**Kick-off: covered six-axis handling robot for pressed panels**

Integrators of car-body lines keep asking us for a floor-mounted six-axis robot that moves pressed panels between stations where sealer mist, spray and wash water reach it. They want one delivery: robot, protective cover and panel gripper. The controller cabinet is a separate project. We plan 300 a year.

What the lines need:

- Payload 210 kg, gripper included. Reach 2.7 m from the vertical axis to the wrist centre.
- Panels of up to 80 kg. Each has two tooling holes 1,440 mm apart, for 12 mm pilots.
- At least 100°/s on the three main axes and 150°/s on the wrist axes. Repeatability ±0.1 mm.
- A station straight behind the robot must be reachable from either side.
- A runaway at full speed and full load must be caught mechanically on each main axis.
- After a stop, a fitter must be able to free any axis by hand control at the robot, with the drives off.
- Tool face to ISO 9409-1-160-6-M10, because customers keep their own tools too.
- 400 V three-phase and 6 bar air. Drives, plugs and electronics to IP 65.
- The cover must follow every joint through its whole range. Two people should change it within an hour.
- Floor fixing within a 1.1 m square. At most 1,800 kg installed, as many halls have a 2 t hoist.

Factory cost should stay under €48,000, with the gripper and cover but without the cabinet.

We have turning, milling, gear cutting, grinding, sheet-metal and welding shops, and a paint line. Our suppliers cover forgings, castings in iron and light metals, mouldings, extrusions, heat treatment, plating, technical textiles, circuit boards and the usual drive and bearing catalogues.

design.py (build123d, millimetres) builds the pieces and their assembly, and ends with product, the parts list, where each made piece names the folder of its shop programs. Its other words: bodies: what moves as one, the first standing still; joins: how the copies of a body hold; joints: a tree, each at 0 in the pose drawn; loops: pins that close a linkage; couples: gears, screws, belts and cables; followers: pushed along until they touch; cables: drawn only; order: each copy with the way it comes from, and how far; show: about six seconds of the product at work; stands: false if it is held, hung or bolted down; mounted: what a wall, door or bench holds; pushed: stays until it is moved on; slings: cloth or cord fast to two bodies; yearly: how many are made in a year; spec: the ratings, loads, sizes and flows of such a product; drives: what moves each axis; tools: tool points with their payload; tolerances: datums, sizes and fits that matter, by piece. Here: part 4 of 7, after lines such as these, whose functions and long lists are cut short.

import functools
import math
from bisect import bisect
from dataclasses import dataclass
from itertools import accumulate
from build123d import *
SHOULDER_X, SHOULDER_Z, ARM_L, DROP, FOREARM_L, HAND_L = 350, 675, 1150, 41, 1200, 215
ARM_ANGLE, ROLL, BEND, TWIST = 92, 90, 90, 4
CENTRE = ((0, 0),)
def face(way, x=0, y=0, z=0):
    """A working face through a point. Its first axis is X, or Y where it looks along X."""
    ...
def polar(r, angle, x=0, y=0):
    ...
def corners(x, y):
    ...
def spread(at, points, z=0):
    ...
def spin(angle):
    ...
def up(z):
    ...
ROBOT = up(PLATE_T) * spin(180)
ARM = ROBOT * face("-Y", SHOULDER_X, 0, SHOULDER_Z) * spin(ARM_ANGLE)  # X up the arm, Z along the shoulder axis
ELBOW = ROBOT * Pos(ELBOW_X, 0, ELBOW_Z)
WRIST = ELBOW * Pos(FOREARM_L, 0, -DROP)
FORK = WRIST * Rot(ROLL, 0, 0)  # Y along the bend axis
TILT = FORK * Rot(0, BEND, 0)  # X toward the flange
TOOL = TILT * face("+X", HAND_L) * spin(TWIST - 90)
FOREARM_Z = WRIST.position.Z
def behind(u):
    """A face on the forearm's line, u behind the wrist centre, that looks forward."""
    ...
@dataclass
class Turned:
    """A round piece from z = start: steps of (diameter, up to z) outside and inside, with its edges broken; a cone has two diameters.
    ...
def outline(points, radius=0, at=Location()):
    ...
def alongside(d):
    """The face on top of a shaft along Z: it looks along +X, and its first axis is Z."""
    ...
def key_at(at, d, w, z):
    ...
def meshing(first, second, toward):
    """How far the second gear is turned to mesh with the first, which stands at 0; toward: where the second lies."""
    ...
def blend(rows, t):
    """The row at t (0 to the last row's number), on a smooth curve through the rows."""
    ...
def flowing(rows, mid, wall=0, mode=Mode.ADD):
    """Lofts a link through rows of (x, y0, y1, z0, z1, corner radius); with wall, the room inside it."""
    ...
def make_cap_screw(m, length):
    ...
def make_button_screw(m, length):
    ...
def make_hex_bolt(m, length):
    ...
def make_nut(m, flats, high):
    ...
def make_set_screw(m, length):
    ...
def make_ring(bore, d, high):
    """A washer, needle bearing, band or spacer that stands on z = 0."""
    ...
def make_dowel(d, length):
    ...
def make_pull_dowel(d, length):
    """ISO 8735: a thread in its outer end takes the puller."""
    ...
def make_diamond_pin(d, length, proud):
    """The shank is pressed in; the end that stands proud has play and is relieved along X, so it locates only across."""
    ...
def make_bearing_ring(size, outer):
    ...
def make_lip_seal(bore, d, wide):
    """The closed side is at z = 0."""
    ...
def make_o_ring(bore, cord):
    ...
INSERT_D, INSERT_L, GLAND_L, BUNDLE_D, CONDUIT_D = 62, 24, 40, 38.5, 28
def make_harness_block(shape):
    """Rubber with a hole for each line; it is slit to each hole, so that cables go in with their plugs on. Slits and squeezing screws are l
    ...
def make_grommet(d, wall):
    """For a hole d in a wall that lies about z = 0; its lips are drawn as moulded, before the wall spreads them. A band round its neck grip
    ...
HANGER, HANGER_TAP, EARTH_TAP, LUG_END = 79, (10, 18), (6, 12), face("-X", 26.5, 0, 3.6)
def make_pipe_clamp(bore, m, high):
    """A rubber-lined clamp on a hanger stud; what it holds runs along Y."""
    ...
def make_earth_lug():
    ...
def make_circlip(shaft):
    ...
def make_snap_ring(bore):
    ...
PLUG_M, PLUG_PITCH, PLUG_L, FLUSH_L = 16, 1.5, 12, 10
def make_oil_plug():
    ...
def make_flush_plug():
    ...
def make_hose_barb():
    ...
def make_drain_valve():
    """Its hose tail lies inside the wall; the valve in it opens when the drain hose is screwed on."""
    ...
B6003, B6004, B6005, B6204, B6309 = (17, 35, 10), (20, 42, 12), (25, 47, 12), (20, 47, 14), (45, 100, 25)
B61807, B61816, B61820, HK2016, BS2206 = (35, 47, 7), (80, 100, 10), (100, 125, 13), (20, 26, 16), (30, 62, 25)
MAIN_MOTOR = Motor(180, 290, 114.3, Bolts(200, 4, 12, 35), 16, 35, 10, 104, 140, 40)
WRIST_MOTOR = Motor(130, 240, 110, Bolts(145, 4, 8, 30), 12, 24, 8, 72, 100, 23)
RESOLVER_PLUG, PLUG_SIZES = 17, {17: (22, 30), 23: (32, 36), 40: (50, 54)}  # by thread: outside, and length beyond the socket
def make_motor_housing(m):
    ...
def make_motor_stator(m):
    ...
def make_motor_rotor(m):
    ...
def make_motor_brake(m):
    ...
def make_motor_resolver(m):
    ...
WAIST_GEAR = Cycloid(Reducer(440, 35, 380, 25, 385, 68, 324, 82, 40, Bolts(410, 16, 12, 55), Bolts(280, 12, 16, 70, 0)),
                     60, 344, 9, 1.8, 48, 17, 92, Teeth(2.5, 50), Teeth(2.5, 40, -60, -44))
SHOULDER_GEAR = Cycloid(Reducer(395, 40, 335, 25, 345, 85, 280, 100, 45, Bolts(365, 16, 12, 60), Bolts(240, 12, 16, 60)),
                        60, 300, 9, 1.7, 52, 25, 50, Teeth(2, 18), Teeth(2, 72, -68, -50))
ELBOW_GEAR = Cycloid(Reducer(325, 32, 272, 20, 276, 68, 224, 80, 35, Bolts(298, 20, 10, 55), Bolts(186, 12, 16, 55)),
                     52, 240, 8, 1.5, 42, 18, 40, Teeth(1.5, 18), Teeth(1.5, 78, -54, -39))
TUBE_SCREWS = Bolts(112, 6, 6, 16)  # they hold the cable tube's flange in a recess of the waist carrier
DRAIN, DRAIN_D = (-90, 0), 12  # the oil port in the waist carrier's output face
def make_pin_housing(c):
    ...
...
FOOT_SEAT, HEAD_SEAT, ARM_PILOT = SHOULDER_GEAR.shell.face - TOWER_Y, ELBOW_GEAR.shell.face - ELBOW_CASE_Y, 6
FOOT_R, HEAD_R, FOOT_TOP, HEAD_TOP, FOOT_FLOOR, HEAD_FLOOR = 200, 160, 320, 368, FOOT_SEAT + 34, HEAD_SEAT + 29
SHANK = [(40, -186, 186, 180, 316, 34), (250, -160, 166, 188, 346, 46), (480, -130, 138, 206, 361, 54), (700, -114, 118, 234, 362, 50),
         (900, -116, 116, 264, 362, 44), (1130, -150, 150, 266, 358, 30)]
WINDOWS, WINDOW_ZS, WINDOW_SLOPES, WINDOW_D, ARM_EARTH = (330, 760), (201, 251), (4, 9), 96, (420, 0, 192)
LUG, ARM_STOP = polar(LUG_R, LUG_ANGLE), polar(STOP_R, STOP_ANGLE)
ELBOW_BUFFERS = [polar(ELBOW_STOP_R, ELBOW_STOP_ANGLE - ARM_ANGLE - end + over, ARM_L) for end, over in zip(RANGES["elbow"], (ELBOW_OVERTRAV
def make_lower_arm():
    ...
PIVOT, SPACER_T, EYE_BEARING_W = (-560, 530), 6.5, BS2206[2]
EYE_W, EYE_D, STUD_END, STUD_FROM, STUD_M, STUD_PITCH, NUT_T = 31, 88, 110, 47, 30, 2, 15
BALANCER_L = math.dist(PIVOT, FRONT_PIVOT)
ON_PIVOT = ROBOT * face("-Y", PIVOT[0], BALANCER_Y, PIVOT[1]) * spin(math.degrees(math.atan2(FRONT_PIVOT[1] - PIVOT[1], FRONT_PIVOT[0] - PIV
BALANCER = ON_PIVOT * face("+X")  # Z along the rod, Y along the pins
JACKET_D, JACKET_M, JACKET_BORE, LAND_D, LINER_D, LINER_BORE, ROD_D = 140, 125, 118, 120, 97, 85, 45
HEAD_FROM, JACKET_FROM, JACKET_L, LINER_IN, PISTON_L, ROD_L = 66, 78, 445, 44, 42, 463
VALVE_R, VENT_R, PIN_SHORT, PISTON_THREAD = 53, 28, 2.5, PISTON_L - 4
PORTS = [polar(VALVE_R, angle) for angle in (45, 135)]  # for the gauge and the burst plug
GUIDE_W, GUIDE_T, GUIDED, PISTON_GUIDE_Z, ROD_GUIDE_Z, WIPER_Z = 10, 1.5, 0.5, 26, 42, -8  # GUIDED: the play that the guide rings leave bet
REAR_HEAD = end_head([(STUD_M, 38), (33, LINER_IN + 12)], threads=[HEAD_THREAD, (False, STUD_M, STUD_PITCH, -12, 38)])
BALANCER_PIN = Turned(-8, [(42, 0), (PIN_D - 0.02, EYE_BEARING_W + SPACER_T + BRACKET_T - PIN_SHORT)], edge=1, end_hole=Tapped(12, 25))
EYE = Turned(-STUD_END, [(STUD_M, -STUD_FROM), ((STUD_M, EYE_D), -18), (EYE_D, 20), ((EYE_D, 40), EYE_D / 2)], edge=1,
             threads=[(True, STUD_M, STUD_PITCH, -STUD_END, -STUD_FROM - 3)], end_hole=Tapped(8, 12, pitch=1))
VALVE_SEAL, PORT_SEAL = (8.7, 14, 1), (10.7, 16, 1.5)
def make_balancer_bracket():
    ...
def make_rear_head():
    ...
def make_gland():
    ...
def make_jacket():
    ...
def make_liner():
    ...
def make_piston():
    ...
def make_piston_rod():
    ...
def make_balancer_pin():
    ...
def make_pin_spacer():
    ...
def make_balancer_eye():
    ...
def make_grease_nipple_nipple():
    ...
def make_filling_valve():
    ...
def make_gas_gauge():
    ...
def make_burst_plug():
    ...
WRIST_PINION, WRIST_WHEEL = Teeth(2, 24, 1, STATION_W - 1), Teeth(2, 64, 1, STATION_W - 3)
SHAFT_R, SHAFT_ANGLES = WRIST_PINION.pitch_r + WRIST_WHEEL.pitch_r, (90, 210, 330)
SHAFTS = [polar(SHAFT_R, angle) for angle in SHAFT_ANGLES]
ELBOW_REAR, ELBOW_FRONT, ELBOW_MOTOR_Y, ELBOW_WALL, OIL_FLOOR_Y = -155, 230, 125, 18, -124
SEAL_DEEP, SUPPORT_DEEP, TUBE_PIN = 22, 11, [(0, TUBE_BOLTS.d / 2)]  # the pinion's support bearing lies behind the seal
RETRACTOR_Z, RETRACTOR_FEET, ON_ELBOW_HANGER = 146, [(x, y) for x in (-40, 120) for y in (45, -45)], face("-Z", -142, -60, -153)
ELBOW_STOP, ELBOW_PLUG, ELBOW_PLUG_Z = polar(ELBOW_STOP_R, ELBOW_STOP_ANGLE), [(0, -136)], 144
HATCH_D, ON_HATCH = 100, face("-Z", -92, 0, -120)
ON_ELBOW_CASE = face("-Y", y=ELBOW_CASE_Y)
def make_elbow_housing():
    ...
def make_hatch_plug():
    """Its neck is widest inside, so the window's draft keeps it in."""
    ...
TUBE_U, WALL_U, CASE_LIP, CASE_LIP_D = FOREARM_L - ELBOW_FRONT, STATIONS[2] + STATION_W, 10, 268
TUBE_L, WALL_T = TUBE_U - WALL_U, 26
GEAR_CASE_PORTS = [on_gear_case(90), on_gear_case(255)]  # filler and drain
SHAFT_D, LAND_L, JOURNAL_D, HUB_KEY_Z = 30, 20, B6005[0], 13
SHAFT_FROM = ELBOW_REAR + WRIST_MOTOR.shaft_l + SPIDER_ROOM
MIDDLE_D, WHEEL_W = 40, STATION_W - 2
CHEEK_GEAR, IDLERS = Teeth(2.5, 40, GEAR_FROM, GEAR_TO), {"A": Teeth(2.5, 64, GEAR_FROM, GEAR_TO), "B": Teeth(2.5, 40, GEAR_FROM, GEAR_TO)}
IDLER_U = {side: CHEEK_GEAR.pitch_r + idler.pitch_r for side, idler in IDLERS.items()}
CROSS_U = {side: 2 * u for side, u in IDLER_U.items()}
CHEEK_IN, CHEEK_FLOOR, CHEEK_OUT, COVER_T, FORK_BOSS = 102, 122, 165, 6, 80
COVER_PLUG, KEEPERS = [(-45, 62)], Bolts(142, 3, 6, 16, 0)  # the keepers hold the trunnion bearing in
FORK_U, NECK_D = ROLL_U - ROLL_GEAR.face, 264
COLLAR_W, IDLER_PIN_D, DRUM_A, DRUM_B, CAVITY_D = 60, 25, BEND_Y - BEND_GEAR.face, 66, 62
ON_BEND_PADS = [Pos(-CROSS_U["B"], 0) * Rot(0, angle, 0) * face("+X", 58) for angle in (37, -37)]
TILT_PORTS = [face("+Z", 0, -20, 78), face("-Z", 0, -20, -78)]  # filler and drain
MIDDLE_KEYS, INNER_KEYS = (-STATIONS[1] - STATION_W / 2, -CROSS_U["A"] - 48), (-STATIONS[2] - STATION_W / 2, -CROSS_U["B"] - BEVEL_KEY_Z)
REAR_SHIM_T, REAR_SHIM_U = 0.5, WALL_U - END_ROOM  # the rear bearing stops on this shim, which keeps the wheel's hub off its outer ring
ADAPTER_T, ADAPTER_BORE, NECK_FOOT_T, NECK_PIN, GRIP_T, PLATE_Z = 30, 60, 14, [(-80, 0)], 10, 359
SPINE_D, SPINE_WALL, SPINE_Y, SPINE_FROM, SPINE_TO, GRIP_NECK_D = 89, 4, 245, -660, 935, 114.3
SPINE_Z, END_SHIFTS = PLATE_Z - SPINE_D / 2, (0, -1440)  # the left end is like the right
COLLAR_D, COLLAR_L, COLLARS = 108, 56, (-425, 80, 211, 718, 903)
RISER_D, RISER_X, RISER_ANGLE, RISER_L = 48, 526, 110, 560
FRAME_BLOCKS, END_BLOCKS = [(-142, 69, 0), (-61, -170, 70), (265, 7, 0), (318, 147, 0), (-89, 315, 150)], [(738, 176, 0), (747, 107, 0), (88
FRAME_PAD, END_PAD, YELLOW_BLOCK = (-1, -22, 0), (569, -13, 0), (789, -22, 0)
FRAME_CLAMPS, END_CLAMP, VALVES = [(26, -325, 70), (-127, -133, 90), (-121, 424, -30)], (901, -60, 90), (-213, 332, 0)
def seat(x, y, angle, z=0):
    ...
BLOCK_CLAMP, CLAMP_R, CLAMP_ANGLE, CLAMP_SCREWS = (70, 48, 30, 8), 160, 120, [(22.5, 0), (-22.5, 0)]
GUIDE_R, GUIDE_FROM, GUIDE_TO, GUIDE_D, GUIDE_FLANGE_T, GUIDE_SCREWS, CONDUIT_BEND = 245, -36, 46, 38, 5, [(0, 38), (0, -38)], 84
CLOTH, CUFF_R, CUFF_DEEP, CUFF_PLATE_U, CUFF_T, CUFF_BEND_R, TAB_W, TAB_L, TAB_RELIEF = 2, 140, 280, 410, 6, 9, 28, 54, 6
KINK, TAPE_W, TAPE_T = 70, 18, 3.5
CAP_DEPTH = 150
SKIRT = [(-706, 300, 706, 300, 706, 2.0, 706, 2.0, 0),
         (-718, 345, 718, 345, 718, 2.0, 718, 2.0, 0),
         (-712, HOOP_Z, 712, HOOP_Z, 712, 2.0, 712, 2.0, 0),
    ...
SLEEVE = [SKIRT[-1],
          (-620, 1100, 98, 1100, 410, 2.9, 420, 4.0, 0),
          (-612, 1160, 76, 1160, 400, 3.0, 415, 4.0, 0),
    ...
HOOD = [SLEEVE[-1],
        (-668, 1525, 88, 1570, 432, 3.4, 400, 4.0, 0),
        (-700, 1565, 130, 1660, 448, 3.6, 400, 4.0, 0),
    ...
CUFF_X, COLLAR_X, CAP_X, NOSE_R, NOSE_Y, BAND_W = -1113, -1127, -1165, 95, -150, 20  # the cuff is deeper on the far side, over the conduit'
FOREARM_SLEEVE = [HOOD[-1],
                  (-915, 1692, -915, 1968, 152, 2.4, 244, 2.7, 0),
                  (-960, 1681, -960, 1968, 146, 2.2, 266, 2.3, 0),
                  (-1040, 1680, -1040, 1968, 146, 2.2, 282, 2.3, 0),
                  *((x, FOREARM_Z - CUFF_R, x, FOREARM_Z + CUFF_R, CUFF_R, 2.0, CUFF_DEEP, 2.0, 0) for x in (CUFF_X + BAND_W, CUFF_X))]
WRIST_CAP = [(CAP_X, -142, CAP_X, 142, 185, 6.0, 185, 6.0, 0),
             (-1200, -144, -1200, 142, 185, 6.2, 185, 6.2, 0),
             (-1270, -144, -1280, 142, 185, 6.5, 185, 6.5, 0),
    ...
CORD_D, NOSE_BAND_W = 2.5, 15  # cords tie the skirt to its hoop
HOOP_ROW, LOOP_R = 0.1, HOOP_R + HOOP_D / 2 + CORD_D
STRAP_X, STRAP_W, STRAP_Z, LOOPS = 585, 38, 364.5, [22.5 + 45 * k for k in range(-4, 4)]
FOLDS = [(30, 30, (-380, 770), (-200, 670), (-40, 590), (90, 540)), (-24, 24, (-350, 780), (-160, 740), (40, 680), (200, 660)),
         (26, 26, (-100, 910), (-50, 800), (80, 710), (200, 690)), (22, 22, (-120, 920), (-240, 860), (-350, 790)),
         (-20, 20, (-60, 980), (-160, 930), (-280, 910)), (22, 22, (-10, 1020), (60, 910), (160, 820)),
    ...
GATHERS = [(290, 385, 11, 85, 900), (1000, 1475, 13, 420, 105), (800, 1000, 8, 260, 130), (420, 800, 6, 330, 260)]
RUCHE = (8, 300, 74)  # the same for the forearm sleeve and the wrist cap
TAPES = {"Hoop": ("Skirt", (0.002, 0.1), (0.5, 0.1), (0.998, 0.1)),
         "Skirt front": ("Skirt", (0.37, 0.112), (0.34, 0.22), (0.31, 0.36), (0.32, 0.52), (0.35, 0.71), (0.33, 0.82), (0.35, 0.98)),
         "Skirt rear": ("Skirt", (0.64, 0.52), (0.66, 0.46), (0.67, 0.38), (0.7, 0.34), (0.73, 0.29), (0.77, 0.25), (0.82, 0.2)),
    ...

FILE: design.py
# The spare cloth for shoulder, elbow and bend lies in a gaiter of tucks under the edge of a zone; a move draws it out, and its elastic takes it back.
# Zone, edge, tucks, their depth, and how far inside they lie: 660, 1100 and 600 of cloth, where the full ranges take 550, 1000 and 540
GAITERS = {"Shoulder": ("Skirt", -1, 6, 110, 30), "Elbow": ("Hood", 0, 10, 110, 16), "Wrist": ("Wrist cap", 0, 4, 150, 4)}
TUCK_T, TUCK_PITCH, ZIP_W, ZIP_T = 0.5, 1, 28, 1.5


def spaced(line, count):
    """count places at even steps along a line of points, as running numbers."""
    run = [0, *accumulate(math.dist(a, b) for a, b in zip(line, line[1:]))]
    spots = [(min(bisect(run, s := run[-1] * k / (count - 1)), len(run) - 1) - 1, s) for k in range(count)]
    return [i + (s - run[i]) / (run[i + 1] - run[i]) for i, s in spots]


def half_loop(row, side, count):
    """Points of one row, from seam to seam: (first, second, standing out)."""
    a1, a2, b1, b2 = row[:4]
    (depth, n), span, tail = row[4:6] if side < 0 else row[6:8], math.hypot(b1 - a1, b2 - a2), max(row[8], 0)
    line = []
    for k in range(241):
        s = span * (1 - math.cos(math.pi * k / 240)) / 2
        main = depth * max(1 - abs(2 * s / (span - tail) - 1) ** n, 0) ** (1 / n)
        slim = min(CAP_DEPTH, 2 * tail) * max(1 - abs(2 * s / span - 1) ** 14, 0) ** 0.3 * (s > span / 2)
        line.append((a1 + (b1 - a1) * s / span, a2 + (b2 - a2) * s / span, (main ** 5 + slim ** 5) ** 0.2))
    return [blend(line, t) for t in spaced(line, count)]


def ripple(across, along, height, wide, long):
    """Uneven gathers: two trains of waves that wander."""
    p, q = 2 * math.pi * across / wide, 2 * math.pi * along / long
    if long > 3 * wide:
        p, q = q, p
    first = math.sin(q + 1.7 * math.sin(p + 0.37 * q) + 0.8 * math.sin(0.43 * p - 0.29 * q))
    return height * (0.75 * first + 0.35 * math.sin(0.61 * q - 1.3 * p + 1.1 * math.sin(0.23 * q)))


def ruche(across, along):
    return max(ripple(across, along, *RUCHE) + 0.7 * RUCHE[0], 0)


def crumple(x, z, out):
    """How far the cloth stands off its smooth form."""
    if x < HOOD[-1][0]:
        return ruche(z + 0.8 * out, x) * min((HOOD[-1][0] - x) / 40, max(x - CUFF_X - BAND_W, 0) / 30, 1)
    lift = sum(ripple(x + out * math.tanh(-(x + 150) / 250), z, *wave) * min(max(min(z - low, high - z) / 30 + 0.6, 0), 1) for low, high, *wave in GATHERS)
    for height, wide, *line in FOLDS:
        near, at = min((math.dist((x, z), (a[0] + (b[0] - a[0]) * t, a[1] + (b[1] - a[1]) * t)), (k + t) / (len(line) - 1))
                       for k, (a, b) in enumerate(zip(line, line[1:]))
                       for t in [min(max(((x - a[0]) * (b[0] - a[0]) + (z - a[1]) * (b[1] - a[1])) / math.dist(a, b) ** 2, 0), 1)])
        lift += height * math.exp(-(near / wide) ** 2) * (0.3 + 0.7 * math.sin(math.pi * at))
    return lift * min(abs(z - HOOP_Z) / 45, 1) ** 2


def normals(grid, way):
    """The outward direction at each point of a panel; it lies in the plane of a seam or an opening."""
    last, end = len(grid) - 1, len(grid[0]) - 1
    return [[in_rim(grid, i, j, (row[min(j + 1, end)] - row[max(j - 1, 0)]).cross(grid[min(i + 1, last)][j] - grid[max(i - 1, 0)][j]) * way)
             for j in range(end + 1)] for i, row in enumerate(grid)]


def in_rim(grid, i, j, n):
    row, across = grid[i], Vector(0, 0, 1)
    for edge in [across] * (j in (0, len(row) - 1)) + [(row[-1] - row[0]).cross(across).normalized()] * (i in (0, len(grid) - 1)):
        n -= edge * n.dot(edge)
    return n.normalized()


def ease(grid):
    """Takes out kinks that are sharper than the cloth folds."""
    inside = suspects = {(i, j) for i in range(1, len(grid) - 1) for j in range(1, len(grid[0]) - 1)}
    for _ in range(20):
        kinks = {}
        for i, j in suspects:
            star = [p - grid[i][j] for p in (grid[i - 1][j], grid[i][j - 1], grid[i + 1][j], grid[i][j + 1])]
            faces = [star[k - 1].cross(star[k]) for k in range(4)]
            if max(faces[k].get_angle(faces[k - 2]) for k in range(2)) > KINK:
                kinks[i, j] = sum(star, Vector()) / 16
        for (i, j), move in kinks.items():
            grid[i][j] += move
        suspects = inside & {(i + p, j + q) for i, j in kinks for p in (-1, 0, 1) for q in (-1, 0, 1)}


def lining(outer, way):
    """The face that lies one thickness of cloth under the outer one, mitred at the creases."""
    facets, inner = {}, normals(outer, way)
    for i in range(len(outer) - 1):
        for j in range(len(outer[0]) - 1):
            for corners in cell((i, j), (i, j + 1), (i + 1, j + 1), (i + 1, j), diagonal(outer, i, j)):
                a, b, c = (outer[p][q] for p, q in corners)
                for corner in corners:
                    facets.setdefault(corner, []).append((b - a).cross(c - a).normalized() * way)
    for (i, j), round_it in facets.items():
        n = inner[i][j]
        for k in range(12 * (min(map(n.dot, round_it)) < 0.9)):
            n = in_rim(outer, i, j, n + min(round_it, key=n.dot) / (k + 4))
        inner[i][j] = outer[i][j] - n * 2 * CLOTH / (min(map(n.dot, round_it)) + max(map(n.dot, round_it)))
    return inner


def smooth_form(zone, side):
    """A panel without its folds, as rows of points, with its seam in the XY plane and the cloth at +Z."""
    rows, pitch = ZONES[zone]
    pitch *= 1.35 if side > 0 and zone in ("Skirt", "Arm sleeve", "Hood") else 1
    fine = [blend(rows, k / 8) for k in range(8 * len(rows) - 7)]
    path = [(*r[:4], r[4 if side < 0 else 6]) for r in fine]
    count = round(sum(math.dist(a, b) for a, b in zip(path, path[1:])) / pitch) + 1
    wide = round(max(math.hypot(r[2] - r[0], r[3] - r[1]) + 1.3 * r[4] for r in rows) / pitch)
    smooth = [[Vector(p) for p in half_loop(blend(fine, t), side, wide)] for t in spaced(path, count)]
    for row in smooth:
        row[0].Z = row[-1].Z = 0
    return smooth


@functools.cache
def cloth(zone, side):
    """The outer and the inner face of a panel as it hangs."""
    smooth = smooth_form(zone, side)
    count, wide = len(smooth), len(smooth[0])
    way = math.copysign(1, normals(smooth, 1)[count // 2][wide // 2].Z)
    if zone == "Wrist cap":
        lift = lambda p: ruche(p.Y + side * p.Z, p.X) * min(max(math.hypot(p.X - WRIST.position.X, p.Z) - NOSE_R - 10, p.Y + 120, 0) / 40, max(CAP_X - 15 - p.X, 0) / 40,
                                                          max(200 - p.Z, 0) / 50, max(135 - p.Y, 0) / 60, max(p.Y - NOSE_Y - 5, 0) / 20, max(math.dist(WRIST_CAP[6][:2], (p.X, p.Y)) - 60, 0) / 80, 1)
    else:
        lift = lambda p: crumple(p.X, p.Y, p.Z)
    outer = [[p + n * (lift(p) + CLOTH) for p, n in zip(*pair)] for pair in zip(smooth, normals(smooth, way))]
    ease(outer)
    if zone == "Skirt":
        for p in outer[round(HOOP_ROW * (count - 1))]:
            p.X, p.Z, p.Y = *polar(LOOP_R + CLOTH, math.degrees(math.atan2(p.Z, p.X))), HOOP_Z
    if zone == "Arm sleeve" and side > 0:
        x, _, z = (ARM * Pos(STRAP_X, 0)).position
        for p in (p for row in outer for p in row):
            p.Z += (STRAP_Z + CLOTH - p.Z) * min(max(2 - math.hypot((p.X - x) / 1.3, p.Y - z) / 55, 0), 1)
    if zone == "Wrist cap":
        outer[-1] = [o + (p - i) * 0.8 for o, p, i in zip(outer[-1], smooth[-1], lining(outer, way)[-1])]
    return outer, lining(outer, way)


def diagonal(grid, i, j):
    """True where the cloth creases from this corner of a cell to the far one, False where it creases the other way."""
    at = lambda p, q: grid[min(max(p, 0), len(grid) - 1)][min(max(q, 0), len(grid[0]) - 1)]
    up = (at(i + 1, j + 1) - at(i, j)).cross(at(i + 1, j) - at(i, j + 1)).normalized()
    bow = lambda a, b, c, d: abs((a + d - b - c).dot(up))
    return bow(at(i - 1, j - 1), at(i, j), at(i + 1, j + 1), at(i + 2, j + 2)) <= bow(at(i - 1, j + 2), at(i, j + 1), at(i + 1, j), at(i + 2, j - 1))


def cell(a, b, c, d, first=True):
    return [(a, b, c), (a, c, d)] if first else [(a, b, d), (b, c, d)]


def creased(facets):
    """A solid bounded by flat facets."""
    return Solid(Shell([Face(Wire.make_polygon(corners)) for corners in facets]))


def laid_out(zone, side):
    """From a panel's seam plane to the product: side -1 is the near or lower panel."""
    if zone == "Wrist cap":
        return lambda p: Vector(p.X, p.Y, FOREARM_Z + side * p.Z)
    return lambda p: Vector(p.X, side * p.Z, p.Y)


def make_suit_panel(zone, side):
    place, grid = laid_out(zone, side), cloth(zone, side)[0]
    outer, inner = ([[place(p) for p in row] for row in face] for face in cloth(zone, side))
    last, end = len(grid) - 1, len(grid[0]) - 1
    facets = []
    for i in range(last):
        for j in range(end):
            way = diagonal(grid, i, j)
            facets += cell(outer[i][j], outer[i][j + 1], outer[i + 1][j + 1], outer[i + 1][j], way)
            facets += cell(inner[i][j], inner[i + 1][j], inner[i + 1][j + 1], inner[i][j + 1], way)
    rim = [*((0, j) for j in range(end)), *((i, end) for i in range(last)), *((last, j) for j in range(end, 0, -1)), *((i, 0) for i in range(last, 0, -1))]
    for (i, j), (p, q) in zip(rim, rim[1:] + rim[:1]):
        facets += cell(outer[i][j], inner[i][j], inner[p][q], outer[p][q])
    with BuildPart() as panel:
        add(creased(facets), clean=False)
    return panel.part


def on_cloth(outer, face, u, v):
    """The place (across, along) on a face of a panel, which creases as its outer one does."""
    i, j = min(int(v := v * (len(face) - 1)), len(face) - 2), min(int(u := u * (len(face[0]) - 1)), len(face[0]) - 2)
    (a, b), (d, c), s, t = face[i][j:j + 2], face[i + 1][j:j + 2], u - j, v - i
    fold = min(s, t) if diagonal(outer, i, j) else max(s + t - 1, 0)
    return a + (b - a) * s + (d - a) * t + (a + c - b - d) * fold


def ribbon(rings):
    """A strip through sections; each runs along one face and back along the other."""
    ends = lambda ring: [f for k in range(len(ring) // 2 - 1) for f in cell(ring[k], ring[k + 1], ring[-k - 2], ring[-k - 1])]
    sides = [f for a, b in zip(rings, rings[1:]) for k in range(len(a)) for f in cell(a[k - 1], a[k], b[k], b[k - 1])]
    with BuildPart() as strip:
        add(creased(ends(rings[0][::-1]) + ends(rings[-1]) + sides), clean=False)
    return strip.part


def make_seam_tape(run, side):
    """Binding tape as it lies stitched on its panel."""
    zone, *line = TAPES[run]
    (outer, inner), place = cloth(zone, side), laid_out(zone, side)
    on = functools.partial(on_cloth, outer)
    fine = [blend(line, k / 12) for k in range(12 * len(line) - 11)]
    track = [tuple(on(outer, *p)) for p in fine]
    spots = [blend(fine, t) for t in spaced(track, round(sum(math.dist(a, b) for a, b in zip(track, track[1:])) / ZONES[zone][1] * (1.8 if run == "Hoop" else 3)) + 2)]
    middle = [on(outer, *p) for p in spots]
    rings = []
    for k, spot in enumerate(spots):
        up = (middle[k] - on(inner, *spot)).normalized()
        across = (middle[min(k + 1, len(spots) - 1)] - middle[max(k - 1, 0)]).cross(up).normalized() * TAPE_W / 2
        rings.append([place(middle[k] + across * a + up * b) for a, b in ((0, 0), (1, TAPE_T), (0, 1.5 * TAPE_T), (-1, TAPE_T))])
    return ribbon(rings)


def make_zip(zone, end=1):
    """It closes a zone's rear or top seam from the inside, so that the panels' edges cover it"""
    rows = {round(k / (len(grid) - 1), 6) for grid, _ in (cloth(zone, -1), cloth(zone, 1)) for k in range(len(grid))}
    rings = []
    for v in sorted(v for v in rows if v <= end):
        spots = []
        for side, off in ((-1, ZIP_W / 2), (-1, 1), (1, 1), (1, ZIP_W / 2)):
            (outer, inner), place = cloth(zone, side), laid_out(zone, side)
            u = 1 - off / (on_cloth(outer, inner, 1, v) - on_cloth(outer, inner, 0.99, v)).length / 100
            spots.append([place(on_cloth(outer, face, u, v)) for face in (outer, inner)])
        rings.append([p for o, p in spots] + [p + (p - o).normalized() * ZIP_T for o, p in spots[::-1]])
    return ribbon(rings)


def across_suit(near, far):
    return Face(Wire.make_polygon([*near, *far[-2:0:-1]]))


def opening(zone, edge):
    """The area inside the edge of a zone."""
    return across_suit(*(list(map(laid_out(zone, side), cloth(zone, side)[1][edge])) for side in (-1, 1)))


def tucks(joint):
    """The way that a gaiter hangs, and its section as (outline, level): from the zone's edge through all tucks along one face of the cloth, and back along the other."""
    zone, edge, count, depth, inset = GAITERS[joint]
    a1, a2, b1, b2, near, near_n, far, far_n, _ = ZONES[zone][0][edge]
    along = Vector(b1 - a1, b2 - a2).normalized()
    way = laid_out(zone, 1)(along.cross(Vector(0, 0, 1 if edge else -1))) - laid_out(zone, 1)(Vector())

    def girth(by):
        row = (a1 + by * along.X, a2 + by * along.Y, b1 - by * along.X, b2 - by * along.Y, near - by, near_n, far - by, far_n, 0)
        return across_suit(*([laid_out(zone, side)(Vector(x, y, z * (0 < k < 24))) for k, (x, y, z) in enumerate(half_loop(row, side, 25))] for side in (-1, 1)))

    hem = opening(zone, edge)
    there, back = [(hem, TUCK_T / 2)], [(hem, 1.5 * TUCK_T)]
    for k in range(count):
        for section, wall, top, fold in ((there, 1 - k % 2, TUCK_T / 2, depth - TUCK_T), (back, k % 2, 1.5 * TUCK_T, depth)):
            layer = girth(inset + k * TUCK_PITCH + wall * TUCK_T)
            section += [(layer, level) for level in ((fold, top if k < count - 1 else -TUCK_T / 2) if k % 2 else (top, fold))]
    return way, there, back[::-1]


def swept_round(section, way):
    """The solid that a closed section of (outline, level) bounds."""
    faces = []
    for (first, z0), (second, z1) in zip(section, section[1:] + section[:1]):
        inner, outer = (area.outer_wire().moved(Pos(way * z0)) for area in sorted((first, second), key=lambda area: area.area))
        faces += Shell.extrude(outer, way * (z1 - z0)).faces() if first is second else [Face(outer, [inner])]
    return Solid(Shell(faces)).fix()


def make_arm_gaiter(joint):
    """Its inner hem goes to the arm sleeve."""
    (way, there, back), sleeve = tucks(joint), opening("Arm sleeve", -1 - GAITERS[joint][1])
    with BuildPart() as gaiter:
        add(swept_round([*there, (sleeve, -TUCK_T / 2), (sleeve, -1.5 * TUCK_T), (back[0][0], -1.5 * TUCK_T), *back[1:]], way), clean=False)
    return gaiter.part


def make_wrist_gaiter():
    """Its inner hem runs into a collar over the swivel band."""
    way, there, back = tucks("Wrist")
    outside, inside = there[-1][0], back[0][0]
    collar, bore = (behind(CAP_X - WRIST.position.X) * Face(Wire.make_circle(CUFF_R + more)) for more in (TUCK_T, 0))
    with BuildPart() as gaiter:
        for area, start in ((outside - bore, -1.5 * TUCK_T), (collar - inside, -1.5 * TUCK_T), (outside - inside, -1.5 * TUCK_T), (collar - bore, CAP_X - COLLAR_X)):
            extrude(Pos(way * start) * area, -TUCK_T / 2 - start, dir=way)
        add(swept_round(there + back, way), clean=False)
    return gaiter.part


@functools.cache
def make_hoop_tie():
    with BuildPart() as cord:
        Torus((HOOP_D + CORD_D) / 2, CORD_D / 2)
    return cord.part


def make_arm_strap():
    with BuildPart() as webbing:
        flowing(SHANK, ARM_MID, -CLOTH - 0.1)
        extrude(outline(corners(400, 400), 0, face("+X", STRAP_X)), STRAP_W / 2, both=True, mode=Mode.INTERSECT)
        flowing(SHANK, ARM_MID, -0.1, Mode.SUBTRACT)
    return webbing.part


def make_cuff_band():
    with BuildPart() as webbing:
        for less, mode in ((0, Mode.ADD), (CLOTH, Mode.SUBTRACT)):
            with BuildSketch(mode=Mode.PRIVATE) as oval:
                Ellipse(CUFF_DEEP - less, CUFF_R - less)
                split(bisect_by=Plane.YZ, keep=Keep.BOTTOM)
                Circle(CUFF_R - less)
            extrude(oval.sketch, BAND_W, mode=mode)
    return webbing.part


ZONES = {"Skirt": (SKIRT, 36), "Arm sleeve": (SLEEVE, 26), "Hood": (HOOD, 42), "Forearm sleeve": (FOREARM_SLEEVE, 20), "Wrist cap": (WRIST_CAP, 26)}


# ---------------------------------------------------------------- places
FLIP = Rot(180, 0, 0)
PANEL = ROBOT * ON_PANEL
MAIN_SOCKET, WRIST_SOCKET = (PANEL * up(PANEL_T) * at for at, *_ in POWER_SOCKETS.values())
BOARD_AT = [PANEL * Pos(BOARD_X, 0, -BOARD_GAPS[0] - BOARD_T), PANEL * Pos(BOARD_X, 0, -sum(BOARD_GAPS) - BOARD_T) * FLIP]
WAIST, SHOULDER, ELBOW_CASE = ROBOT * ON_WAIST, ROBOT * ON_TOWER, ELBOW * ON_ELBOW_CASE
# Each main axis: its reducer, where the case stands, and how far the carrier is turned in it.
MAIN = {"Waist": (WAIST_GEAR, WAIST, 0), "Shoulder": (SHOULDER_GEAR, SHOULDER, ARM_ANGLE), "Elbow": (ELBOW_GEAR, ELBOW_CASE, ARM_ANGLE)}
CARRIERS = {axis: case * spin(angle) for axis, (gear, case, angle) in MAIN.items()}
CRANKS = {axis: gear.crank_places(CARRIERS[axis], angle) for axis, (gear, case, angle) in MAIN.items()}
DISCS = {axis: gear.disc_places(CARRIERS[axis], angle) for axis, (gear, case, angle) in MAIN.items()}
MAIN_PADS = [ROBOT * face("-Z", WAIST_MOTOR_X, 0, WAIST_MOTOR_Z), ROBOT * face("-Y", SHOULDER_X, SHOULDER_MOTOR_Y, SHOULDER_Z), ELBOW * face("-Y", y=ELBOW_MOTOR_Y)]
MAIN_MOTORS = [pad * spin(angle) for pad, angle in zip(MAIN_PADS, (180, 90, 180))]
MAIN_ROTORS = [pad * spin(angle) for pad, angle in zip(MAIN_PADS, (meshing(CENTRE_LARGE, WAIST_TEETH, 180), SHOULDER_GEAR.ratio * ARM_ANGLE, ELBOW_GEAR.ratio * ARM_ANGLE))]
WRIST_PADS = spread(behind(FOREARM_L - ELBOW_REAR), SHAFTS)
WRIST_MOTORS = [pad * spin(angle) for pad, angle in zip(WRIST_PADS, (-90, 180, 180))]
WRIST_ROTORS = [pad * spin(meshing(WRIST_WHEEL, WRIST_PINION, angle) + way) for pad, angle, way in zip(WRIST_PADS, SHAFT_ANGLES, (255, 300, 225))]
MOTORS = [(MAIN_MOTOR, at) for at in MAIN_MOTORS] + [(WRIST_MOTOR, at) for at in WRIST_MOTORS]
POWER_PLUGS, SIGNAL_PLUGS = ([motor.socket(at, which) for motor, at in MOTORS] for which in (1, -1))
CENTRE_BEARINGS = [ROBOT * up(z) for z in (CENTRE_GEAR_Z, CIRCLIP_Z - B61816[2])]
BUFFERED = spread(SHOULDER, SHOULDER_BUFFERS) + spread(ARM * face("-Z"), mirrored(ELBOW_BUFFERS), ARM_PILOT - HEAD_SEAT)
STOP_PINS = [*BUFFERED, ARM * Pos(*ARM_STOP, FOOT_SEAT - ARM_PILOT) * FLIP]
WAIST_PIN_AT = WAIST * Pos(WAIST_STOP_R, 0)
BUFFERS = [*(at * up(STOP_OUT - BUFFER_L) for at in BUFFERED), WAIST_PIN_AT * up(WAIST_PIN.end - BUFFER_L)]
HANGERS = [ROBOT * ON_RIM[1] * spin(90), ELBOW * ON_ELBOW_HANGER]
EARTHS = [ROBOT * face("-Z", z=CEILING_Z) * spin(EARTH_ANGLE) * Pos(EARTH_R, 0), ARM * face("-Z", *ARM_EARTH) * spin(-90)]
GROMMETS = [ARM * Pos(x, 0, z) * Rot(0, -slope, 0) for x, z, slope in zip(WINDOWS, WINDOW_ZS, WINDOW_SLOPES)]
STAYS = [ROBOT * up(TURRET_Z) * spin(angle) for angle in STAY_ANGLES]
ON_BRACKET = ROBOT * face("-Y", y=BRACKET_Y)
ROD_ENDS = [BALANCER * FLIP, BALANCER * up(BALANCER_L)]
EYES = [at * spin(angle) for at, angle in zip(ROD_ENDS, (-90, 90))]
PINS = [ON_PIVOT * Pos(x, 0, EYE_BEARING_W / 2) * FLIP for x in (0, BALANCER_L)]
HEADS = [BALANCER * up(JACKET_FROM), BALANCER * up(JACKET_FROM + JACKET_L) * FLIP]
ROD_AT = BALANCER * up(BALANCER_L - HEAD_FROM - ROD_L)
TUBE_AT, ROLL_AT, BEND_AT, NOSE_AT = behind(TUBE_U), behind(ROLL_U), FORK * face("-Y", y=BEND_Y), TILT * face("+X", NOSE_X)
ROLL_OUT, BEND_OUT, FLANGE_OUT = FORK * face("+X", -ROLL_U), TILT * face("-Y", y=BEND_Y), TOOL * up(NOSE_X - HAND_L)
SHAFT_ENDS = [rotor * up(FOREARM_L - ELBOW_REAR) for rotor in WRIST_ROTORS]  # level with the wrist centre
CHEEKS = [FORK * face("+Y"), FORK * face("-Y")]
CROSS = [CHEEKS[0] * Pos(-CROSS_U["A"], 0), CHEEKS[1] * Pos(-CROSS_U["B"], 0), CHEEKS[1]]
IDLE = [side * Pos(-IDLER_U[name], 0) * spin(meshing(CHEEK_GEAR, IDLERS[name], 180)) for side, name in zip(CHEEKS, "AB")]
CROSS_BEARINGS = [at * up(z) for at in CROSS for z in (COLLAR_W, GEAR_HUB - B6004[2])]
SMALL_BEARINGS = [*(at * up(GEAR_TO - B6204[2]) for at in IDLE), behind(REAR_SHIM_U + B6204[2])]
SHAFT_TOPS = [at * up(GEAR_TO) for at in (*CROSS, CHEEKS[0], *IDLE)]
KEEPERS_AT = spread(CHEEKS[1], KEEPERS.points, CHEEK_FLOOR)
TRUNNION_AT = TILT * face("-Y")
SWIVEL_AT = FORK * face("-X", -FORK_U - PILOT_L)
COVERS = [side * up(CHEEK_OUT) for side in CHEEKS]
OIL_PLUGS = [*spread(ROBOT, WAIST_PLUG, PLUG_Z), *spread(ROBOT * ON_TOWER_BACK, SHOULDER_PLUGS, SHOULDER_PLUG_Y), *spread(ELBOW, ELBOW_PLUG, ELBOW_PLUG_Z),
             *(p for cover in COVERS for p in spread(cover, COVER_PLUG, COVER_T)), *spread(ELBOW * face("-Z"), mirrored(ELBOW_PLUG), ELBOW_PLUG_Z)]
DRAINS = [ROBOT * ON_DRAIN_BARB, ROBOT * ON_DRAIN_VALVE]
GEAR_CASE_AT, NECK_FOOT_AT = behind(WALL_U + CASE_LIP), TOOL * up(ADAPTER_T)
RETRACTOR_AT, CUFF_PLATE_AT, CASE_SEAT = ELBOW * up(RETRACTOR_Z), behind(CUFF_PLATE_U), behind(WALL_U + WALL_T) * FLIP
GUIDE_AT = CUFF_PLATE_AT * Pos(-GUIDE_R, 0, CUFF_T)
CONDUIT_CLAMP_AT = NECK_FOOT_AT * spin(CLAMP_ANGLE) * face("+Y", CLAMP_R, GRIP_T / 2, NECK_FOOT_T + BLOCK_CLAMP[2] / 2)
HUBS = [*(at * up(WRIST_MOTOR.shaft_l) for at in WRIST_ROTORS), *(at * up(SHAFT_FROM - ELBOW_REAR) * FLIP for at in WRIST_ROTORS)]
SUPPORT_AT = ELBOW * face("-Y", y=OIL_FLOOR_Y + SEAL_DEEP + SUPPORT_DEEP)
SMALL_BEVELS = [*CROSS, behind(CROSS_U["B"]) * FLIP, TILT * face("+X")]
FLUSH_PLUGS = [link * port * up(-1) for link, ports in ((GEAR_CASE_AT, GEAR_CASE_PORTS), (TILT, TILT_PORTS)) for port in ports]
BEND_PADS = [FORK * at for at in ON_BEND_PADS]
GAS_PORTS = [at * FLIP for at in spread(HEADS[0], [*PORTS, (0, VALVE_R)], REAR_HEAD.start)]
SMALL_KEYS = [*(key_at(at, STUB_D, 6, z) for at in CROSS for z in (BEVEL_KEY_Z, GEAR_KEY_Z)), *(key_at(behind(0), MIDDLE_D, 6, z) for z in MIDDLE_KEYS),
              *(key_at(behind(0), STUB_D, 6, z) for z in INNER_KEYS), key_at(NOSE_AT, STUB_D, 6, BEVEL_KEY_Z - NOSE_X)]
LARGE_KEYS = [key_at(at, d, 8, z) for at, u in zip(SHAFT_ENDS, STATIONS) for d, z in ((WRIST_MOTOR.shaft, SHAFT_FROM + HUB_KEY_Z - FOREARM_L), (JOURNAL_D, -u - STATION_W / 2))]
ON_FRAME = TOOL * up(PLATE_Z + GRIP_T)
ON_ENDS = [ON_FRAME * Pos(shift, 0) for shift in END_SHIFTS]
SPINE_AT = TOOL * face("+X", 0, SPINE_Y, SPINE_Z) * spin(90)
RISER_AT = TOOL * Pos(RISER_X, SPINE_Y, SPINE_Z) * spin(RISER_ANGLE) * face("+X")
COLLARS_AT = [SPINE_AT * up(x) for x in COLLARS]
BLOCKS = [*(ON_FRAME * seat(*p) for p in FRAME_BLOCKS), *(end * seat(*p) for end in ON_ENDS for p in END_BLOCKS)]
PADS = [ON_FRAME * seat(*FRAME_PAD), *(end * seat(*END_PAD) for end in ON_ENDS)]
RESTS = [end * seat(*YELLOW_BLOCK) for end in ON_ENDS]
CLAMPS = [*(ON_FRAME * seat(*p) for p in FRAME_CLAMPS), *(end * seat(*END_CLAMP) for end in ON_ENDS)]
VALVES_AT = ON_FRAME * seat(*VALVES)


def on_each(places, points, z=0):
    return [p for at in places for p in spread(at, points, z)]


def points(body, frame, *places):
    return [(body, (frame * Pos(*place)).position) for place in places]


def laid(*way):
    """Faces across a way of (body, face or point). Each is turned as little as can be from the one before, so the lines of a bundle keep their places."""
    spots = [p.position if isinstance(p, Location) else p for _, p in way]
    planes = [Plane(way[0][1])]
    for k, (_, p) in enumerate(way[1:], 1):
        heading = Plane(p).z_dir if isinstance(p, Location) else ((p - spots[k - 1]).normalized() + (spots[k + 1] - p).normalized()).normalized()
        across, last = planes[-1].x_dir, planes[-1].z_dir
        planes.append(Plane(spots[k], across - (last + heading) * across.dot(heading) / (1 + last.dot(heading)), heading))
    return [(body, plane.location) for (body, _), plane in zip(way, planes)]


def clamped(body, k, way, *places):
    """Faces on the axis of a harness clamp."""
    return [(body, HANGERS[k] * face(way, z=HANGER) * up(z)) for z in places]


# The harness is gripped in the base's gland, in the turret's clamp, in both windows of the lower arm and under the elbow housing.
# Under the gland it lies still, and no line bends tighter than five diameters. The waist twists the 0.87 m above, by 215 degrees a metre; the cables bear 360.
# The shoulder's loop is 1.15 m long and needs 0.7; the elbow's is 1.15 and needs 0.95.
BASE_BEND = 88

TO_TURRET = [*(("base", ROBOT * Pos(0, -BASE_BEND, CEILING_Z) * Rot(angle, 0, 0) * face("+Y", z=-BASE_BEND)) for angle in (0, 45, 90)),
             *(("base", ROBOT * up(z)) for z in (CEILING_Z + GLAND_L, TUBE_TOP + 20)), *points("turret", ROBOT, (10, 0, 600), (70, -22, 810)), *clamped("turret", 0, "+Y", -INSERT_L / 2, INSERT_L / 2)]
TO_ARM = [*points("turret", ROBOT, (330, -50, 960), (520, -15, 970), (580, 105, 1035)), *points("arm", ROBOT, (470, 210, 1130), (320, 140, 1140), (320, -80, 1020))]
TO_ELBOW = [("arm", GROMMETS[0] * up(-20)), ("arm", GROMMETS[0] * up(5)), ("arm", ARM * face("+X", WINDOWS[0] + 110, 0, 310)), ("arm", ARM * face("+X", WINDOWS[1] - 80, 0, 324)),
            *(("arm", GROMMETS[1] * up(z) * FLIP) for z in (0, -25)), *points("arm", ELBOW, (15, -100, -425), (-10, -50, -585), (-125, -115, -685)),
            *points("fore", ELBOW, (-265, -175, -620), (-260, -220, -415), (-180, -190, -275)), *clamped("fore", 1, "-Y", -14, 14)]
BUNDLE = laid(*TO_TURRET, *TO_ARM, *TO_ELBOW)
INSERT_AT = BUNDLE[len(TO_TURRET) - 2][1]


if __name__ == "__main__":
    assembly = Compound(children=[
        Location() * make_floor_plate(),  # Floor plate-1
        ROBOT * make_base(),  # Base-1
        ROBOT * Pos(*FOOT_PINS[0], -FOOT_PIN_L / 2) * make_dowel(FOOT_PIN_D, FOOT_PIN_L),  # Foot pin-1
        ROBOT * Pos(*FOOT_PINS[1], -FOOT_PIN_L / 2) * spin(math.degrees(math.atan2(*FOOT_PINS[1][::-1]))) * make_diamond_pin(FOOT_PIN_D, FOOT_PIN_L, FOOT_PIN_L / 2),  # Diamond pin-1
        *[p * make_ring(25, 44, 4) for p in spread(ROBOT, FOOT_BOLTS, BOLT_SEAT)],  # Foot washer
        *[p * make_hex_bolt(24, 70) for p in spread(ROBOT, FOOT_BOLTS, BOLT_SEAT + 4)],  # Foot bolt
        *[p * make_hex_bolt(20, 100) for p in spread(ROBOT, JACKS, JACK_L)],  # Jacking screw
        ROBOT * up(TUB_H) * make_drag_ring(),  # Drag ring-1
        *[p * make_crush_tube() for p in [ROBOT * at for at in CRUSH_TUBES]],  # Crush tube
        *[p * make_hex_bolt(8, 40) for p in spread(ROBOT, CRUSH_BOLTS, TUB_H + DRAG_T)],  # Crush tube bolt
        ROBOT * up(SOLE_GROOVE.depth / 2) * make_sole_cord(),  # Sole cord-1
        ROBOT * Pos(*DRAIN, WAIST_SEAT - DRAIN_SEAT / 2) * make_o_ring(15, 3),  # Drain O-ring-1
        DRAINS[0] * up(1.5) * make_hose_barb(),  # Drain barb-1
        DRAINS[1] * up(1.5) * make_drain_valve(),  # Drain valve-1
        PANEL * make_connector_panel(),  # Connector panel-1
        *[p * make_cap_screw(6, 12) for p in spread(PANEL, PANEL_SCREWS, PANEL_T)],  # Panel screw
        MAIN_SOCKET * make_power_socket("24B"),  # Motor socket-1
        WRIST_SOCKET * make_power_socket("10B"),  # Wrist motor socket-1
        *[p * make_cap_screw(4, 10) for p in spread(PANEL, POWER_SCREWS, PANEL_T + 4)],  # Socket screw
        *[p * make_panel_socket() for p in spread(PANEL, SOCKET_XS[:2], PANEL_T)],  # Signal socket
        PANEL * Pos(*SOCKET_XS[2], PANEL_T) * make_panel_socket(),  # Air inlet-1
        PANEL * Pos(*SOCKET_XS[3], PANEL_T) * make_breather(),  # Breather-1
        *[p * make_button_boot() for p in spread(PANEL, shifted([ENABLE, *BUTTONS], BOARD_X), PANEL_T)],  # Button boot
        PANEL * Pos(BOARD_X, 0, PANEL_T) * make_button_guard(),  # Button guard-1
        *[p * make_button_screw(5, 10) for p in spread(PANEL, shifted(GUARD_SCREWS, BOARD_X), PANEL_T + GUARD_T)],  # Guard screw
        PANEL * Pos(*shifted([LAMP], BOARD_X)[0], PANEL_T) * make_light_pipe(),  # Light pipe-1
        HANGERS[0] * make_pipe_clamp(INSERT_D, HANGER_TAP[0], HANGER),  # Harness clamp-1
        INSERT_AT * make_harness_block(Turned(0, [(INSERT_D + 0.4, INSERT_L)])),  # Harness insert-1
        HANGERS[1] * make_pipe_clamp(BUNDLE_D, HANGER_TAP[0], HANGER),  # Elbow harness clamp-1
        ROBOT * up(CEILING_Z) * make_harness_block(BASE_GLAND),  # Base gland-1
        *[p * make_earth_lug() for p in EARTHS],  # Earth lug
        *[p * make_ring(6.4, 11, 0.7) for p in on_each(EARTHS, CENTRE, 1)],  # Earth washer
        *[p * make_cap_screw(6, 12) for p in on_each(EARTHS, CENTRE, 1.7)],  # Earth screw
        BOARD_AT[0] * make_board(),  # Brake release board-1
        BOARD_AT[1] * make_board(),  # Measurement board-1
        *[p * make_standoff(10) for p in spread(PANEL * FLIP, shifted(BOARD_HOLES, BOARD_X), 0)],  # Short standoff
        *[p * make_standoff(40) for p in spread(PANEL * FLIP, shifted(BOARD_HOLES, BOARD_X), BOARD_GAPS[0] + BOARD_T)],  # Long standoff
        *[p * make_button_screw(3, 6) for p in spread(BOARD_AT[1], BOARD_HOLES, BOARD_T)],  # Board screw
        WAIST * make_pin_housing(WAIST_GEAR),  # Waist pin housing-1
        *[p * make_main_bearing(WAIST_GEAR) for p in WAIST_GEAR.bearing_places(WAIST)],  # Waist main bearing
        WAIST * up(WAIST_GEAR.stack + 26) * FLIP * make_output_seal(WAIST_GEAR),  # Waist output seal-1
        CARRIERS["Waist"] * make_carrier(WAIST_GEAR),  # Waist carrier-1
        *[p * make_crank(WAIST_GEAR) for p in CRANKS["Waist"]],  # Waist crank
        *[p * make_cycloid_disc(WAIST_GEAR) for p in DISCS["Waist"]],  # Waist cycloid disc
        WAIST * up(-10) * make_o_ring(375, 3),  # Waist O-ring-1
        *[p * make_cap_screw(12, 55) for p in spread(WAIST, WAIST_GEAR.shell.case.points, WAIST_GEAR.shell.flange_t)],  # Waist case screw
        *[p * make_cap_screw(16, 70) for p in spread(WAIST, WAIST_GEAR.shell.carrier.points, TURRET_Z - BOSS_Z)],  # Waist carrier screw
        SHOULDER * make_pin_housing(SHOULDER_GEAR),  # Shoulder pin housing-1
        *[p * make_main_bearing(SHOULDER_GEAR) for p in SHOULDER_GEAR.bearing_places(SHOULDER)],  # Shoulder main bearing
        SHOULDER * up(SHOULDER_GEAR.stack + 26) * FLIP * make_output_seal(SHOULDER_GEAR),  # Shoulder output seal-1
        CARRIERS["Shoulder"] * make_carrier(SHOULDER_GEAR),  # Shoulder carrier-1
        *[p * make_crank(SHOULDER_GEAR) for p in CRANKS["Shoulder"]],  # Shoulder crank
        *[p * make_cycloid_disc(SHOULDER_GEAR) for p in DISCS["Shoulder"]],  # Shoulder cycloid disc
        SHOULDER * up(-10) * make_o_ring(330, 3),  # Shoulder O-ring-1
        *[p * make_cap_screw(12, 60) for p in spread(SHOULDER, SHOULDER_GEAR.shell.case.points, SHOULDER_GEAR.shell.flange_t)],  # Shoulder case screw
        *[p * make_cap_screw(16, 60) for p in spread(ARM, SHOULDER_GEAR.shell.carrier.points, FOOT_FLOOR)],  # Shoulder carrier screw
        ELBOW_CASE * make_pin_housing(ELBOW_GEAR),  # Elbow pin housing-1
        *[p * make_main_bearing(ELBOW_GEAR) for p in ELBOW_GEAR.bearing_places(ELBOW_CASE)],  # Elbow main bearing
        ELBOW_CASE * up(ELBOW_GEAR.stack + 26) * FLIP * make_output_seal(ELBOW_GEAR),  # Elbow output seal-1
        CARRIERS["Elbow"] * make_carrier(ELBOW_GEAR),  # Elbow carrier-1
        *[p * make_crank(ELBOW_GEAR) for p in CRANKS["Elbow"]],  # Elbow crank
        *[p * make_cycloid_disc(ELBOW_GEAR) for p in DISCS["Elbow"]],  # Elbow cycloid disc
        ELBOW_CASE * up(-10) * make_o_ring(267, 3),  # Elbow O-ring-1
        *[p * make_cap_screw(10, 55) for p in spread(ELBOW_CASE, ELBOW_GEAR.shell.case.points, ELBOW_GEAR.shell.flange_t)],  # Elbow case screw
        *[p * make_cap_screw(16, 55) for p in spread(ARM * Pos(ARM_L, 0), ELBOW_GEAR.shell.carrier.points, HEAD_FLOOR)],  # Elbow carrier screw
        ROBOT * make_cable_tube(),  # Cable tube-1
        ROBOT * up(TUBE_RING_Z) * make_o_ring(87, 3),  # Tube O-ring-1
        *[p * make_cap_screw(6, 16) for p in spread(ROBOT * face("-Z", z=TUBE_FOOT), TUBE_SCREWS.points, -TUBE_HEADS)],  # Tube screw
        ROBOT * up(TUBE_TOP) * make_tube_grommet(),  # Tube grommet-1
        ROBOT * up(CENTRE_GEAR_Z) * make_centre_gear(),  # Centre gear-1
        *[p * make_bearing_ring(B61816, True) for p in CENTRE_BEARINGS],  # Centre bearing outer ring
        *[p * make_bearing_ring(B61816, False) for p in CENTRE_BEARINGS],  # Centre bearing inner ring
        ROBOT * up(CENTRE_GEAR_Z) * make_centre_spacer(),  # Centre spacer-1
        ROBOT * up(CIRCLIP_Z) * make_circlip(B61816[0]),  # Tube circlip-1
        ROBOT * make_turret(),  # Turret-1
        ROBOT * up(SEAL_Z) * FLIP * make_lip_seal(80, 100, 10),  # Tube seal-1
        up(HOOP_Z) * spin(45) * make_hoop(),  # Hoop-1
        *[p * make_hoop_stay() for p in STAYS],  # Hoop stay
        *[p * make_hex_bolt(8, 25) for p in spread(WAIST, STAY_BOLTS, STAY_T)],  # Stay bolt
        ARM * make_lower_arm(),  # Lower arm-1
        *[p * make_grommet(WINDOW_D, ARM_WALL) for p in GROMMETS],  # Window grommet
        ELBOW * ON_HATCH * make_hatch_plug(),  # Hatch plug-1
        ELBOW * make_elbow_housing(),  # Elbow housing-1
        ELBOW * face("-Y", y=OIL_FLOOR_Y + SEAL_DEEP) * make_lip_seal(SEAL_LAND[0], 52, 7),  # Elbow seal-1
        SUPPORT_AT * make_bearing_ring(B61807, True),  # Support bearing outer ring-1
        SUPPORT_AT * make_bearing_ring(B61807, False),  # Support bearing inner ring-1
        SUPPORT_AT * up(B61807[2]) * make_snap_ring(B61807[1]),  # Support snap ring-1
        *[p * make_buffer() for p in BUFFERS],  # Stop buffer
        *[p * make_stop_pin() for p in STOP_PINS],  # Stop pin
        WAIST_PIN_AT * make_waist_stop_pin(),  # Waist stop pin-1
        ELBOW_CASE * Pos(*ELBOW_STOP) * make_elbow_stop_pin(),  # Elbow stop pin-1
        *[p * make_motor_housing(MAIN_MOTOR) for p in MAIN_MOTORS],  # Main motor housing
        *[p * make_motor_stator(MAIN_MOTOR) for p in MAIN_MOTORS],  # Main motor stator
        *[p * make_motor_brake(MAIN_MOTOR) for p in MAIN_MOTORS],  # Main motor brake
        *[p * make_motor_resolver(MAIN_MOTOR) for p in on_each(MAIN_MOTORS, CENTRE, 8 - MAIN_MOTOR.length)],  # Main motor resolver
        *[p * make_motor_rotor(MAIN_MOTOR) for p in MAIN_ROTORS],  # Main motor rotor
        *[p * make_o_ring(120, 2) for p in on_each(MAIN_MOTORS, CENTRE, -0.8)],  # Main motor O-ring
        *[p * make_cap_screw(12, 35) for p in on_each([at * FLIP for at in MAIN_MOTORS], MAIN_MOTOR.bolts.points, MAIN_MOTOR.flange_t)],  # Main motor screw
        *[p * make_motor_housing(WRIST_MOTOR) for p in WRIST_MOTORS],  # Wrist motor housing
        *[p * make_motor_stator(WRIST_MOTOR) for p in WRIST_MOTORS],  # Wrist motor stator
        *[p * make_motor_brake(WRIST_MOTOR) for p in WRIST_MOTORS],  # Wrist motor brake
        *[p * make_motor_resolver(WRIST_MOTOR) for p in on_each(WRIST_MOTORS, CENTRE, 8 - WRIST_MOTOR.length)],  # Wrist motor resolver
        *[p * make_motor_rotor(WRIST_MOTOR) for p in WRIST_ROTORS],  # Wrist motor rotor
        *[p * make_o_ring(116, 2) for p in on_each(WRIST_MOTORS, CENTRE, -0.8)],  # Wrist motor O-ring
        *[p * make_cap_screw(8, 30) for p in on_each([at * FLIP for at in WRIST_MOTORS], WRIST_MOTOR.bolts.points, WRIST_MOTOR.flange_t)],  # Wrist motor screw
        *[p * make_motor_plug(MAIN_MOTOR.plug) for p in POWER_PLUGS[:3]],  # Main motor plug
        *[p * make_motor_plug(WRIST_MOTOR.plug) for p in POWER_PLUGS[3:]],  # Motor plug
        *[p * make_motor_plug(RESOLVER_PLUG) for p in SIGNAL_PLUGS],  # Resolver plug
        MAIN_ROTORS[0] * make_input_pinion("Waist"),  # Waist pinion-1
        MAIN_ROTORS[1] * make_input_pinion("Shoulder"),  # Shoulder pinion-1
        MAIN_ROTORS[2] * make_input_pinion("Elbow"),  # Elbow pinion-1
        *[p * make_set_screw(8, SET_SCREW_L) for p in [at * alongside(MAIN_MOTOR.shaft + 6) * Pos(MAIN_MOTOR.key_z, 0, SET_SCREW_L) for at in MAIN_ROTORS]],  # Pinion set screw
        *[p * make_ring(PLUG_M + 0.2, 20, 1.5) for p in OIL_PLUGS + DRAINS],  # Plug ring
        *[p * make_oil_plug() for p in on_each(OIL_PLUGS, CENTRE, 1.5)],  # Oil plug
        *[p * make_flush_plug() for p in FLUSH_PLUGS],  # Flush plug
        ON_BRACKET * make_balancer_bracket(),  # Balancer bracket-1
        *[p * make_pull_dowel(BRACKET_PIN_D, BRACKET_PIN_IN + BRACKET_T) for p in spread(ON_BRACKET, BRACKET_PINS, -BRACKET_PIN_IN)],  # Bracket pin
        *[p * make_cap_screw(20, 70) for p in spread(ON_BRACKET, BRACKET_BOLTS, BRACKET_T)],  # Bracket screw
        HEADS[0] * make_jacket(),  # Balancer jacket-1
        HEADS[0] * up(LINER_IN) * make_liner(),  # Balancer liner-1
        HEADS[0] * make_rear_head(),  # Balancer rear head-1
        HEADS[1] * make_gland(),  # Balancer gland-1
        *[p * make_o_ring(115, 3) for p in on_each(HEADS, CENTRE, 37)],  # Jacket O-ring
        *[p * make_o_ring(80, 3) for p in on_each(HEADS, CENTRE, 50)],  # Liner O-ring
        HEADS[1] * up(30) * make_lip_seal(ROD_D - 1.4, 55, 7),  # Rod seal-1
        GAS_PORTS[2] * make_ring(*VALVE_SEAL),  # Valve seal-1
        *[p * make_ring(*PORT_SEAL) for p in GAS_PORTS[:2]],  # Port seal
        GAS_PORTS[2] * up(VALVE_SEAL[2]) * make_filling_valve(),  # Filling valve-1
        GAS_PORTS[0] * up(PORT_SEAL[2]) * make_gas_gauge(),  # Gas gauge-1
        GAS_PORTS[1] * up(PORT_SEAL[2]) * make_burst_plug(),  # Burst plug-1
        HEADS[1] * up(WIPER_Z + 5) * FLIP * make_lip_seal(ROD_D - 1, 53, 5),  # Rod wiper-1
        HEADS[1] * up(ROD_GUIDE_Z + 0.1) * make_ring(ROD_D + 0.06, ROD_D + 2 * GUIDE_T, GUIDE_W),  # Rod guide ring-1
        ROD_AT * up(PISTON_GUIDE_Z + 0.1) * make_ring(LINER_BORE - 2 * GUIDE_T, LINER_BORE - 0.06, GUIDE_W),  # Piston guide ring-1
        ROD_AT * make_piston(),  # Balancer piston-1
        ROD_AT * up(10) * make_lip_seal(69, LINER_BORE + 1, 10),  # Piston seal-1
        ROD_AT * up(PISTON_L - 2) * make_o_ring(35, 3),  # Rod O-ring-1
        ROD_AT * make_piston_rod(),  # Piston rod-1
        *[p * make_balancer_eye() for p in EYES],  # Balancer eye
        *[p * make_grease_nipple_nipple() for p in on_each(EYES, CENTRE, EYE.end)],  # Grease nipple
        *[p * make_bearing_ring(BS2206, True) for p in PINS],  # Eye bearing outer ring
        *[p * make_bearing_ring(BS2206, False) for p in PINS],  # Eye bearing inner ring
        *[p * make_nut(STUD_M, 46, NUT_T) for p in on_each(ROD_ENDS, CENTRE, -HEAD_FROM)],  # Lock nut
        *[p * make_balancer_pin() for p in PINS],  # Balancer pin
        *[p * make_pin_spacer() for p in on_each(PINS, CENTRE, EYE_BEARING_W)],  # Pin spacer
        *[p * make_ring(13, 35, 5) for p in on_each(PINS, CENTRE, BALANCER_PIN.end + PIN_SHORT)],  # Pin washer
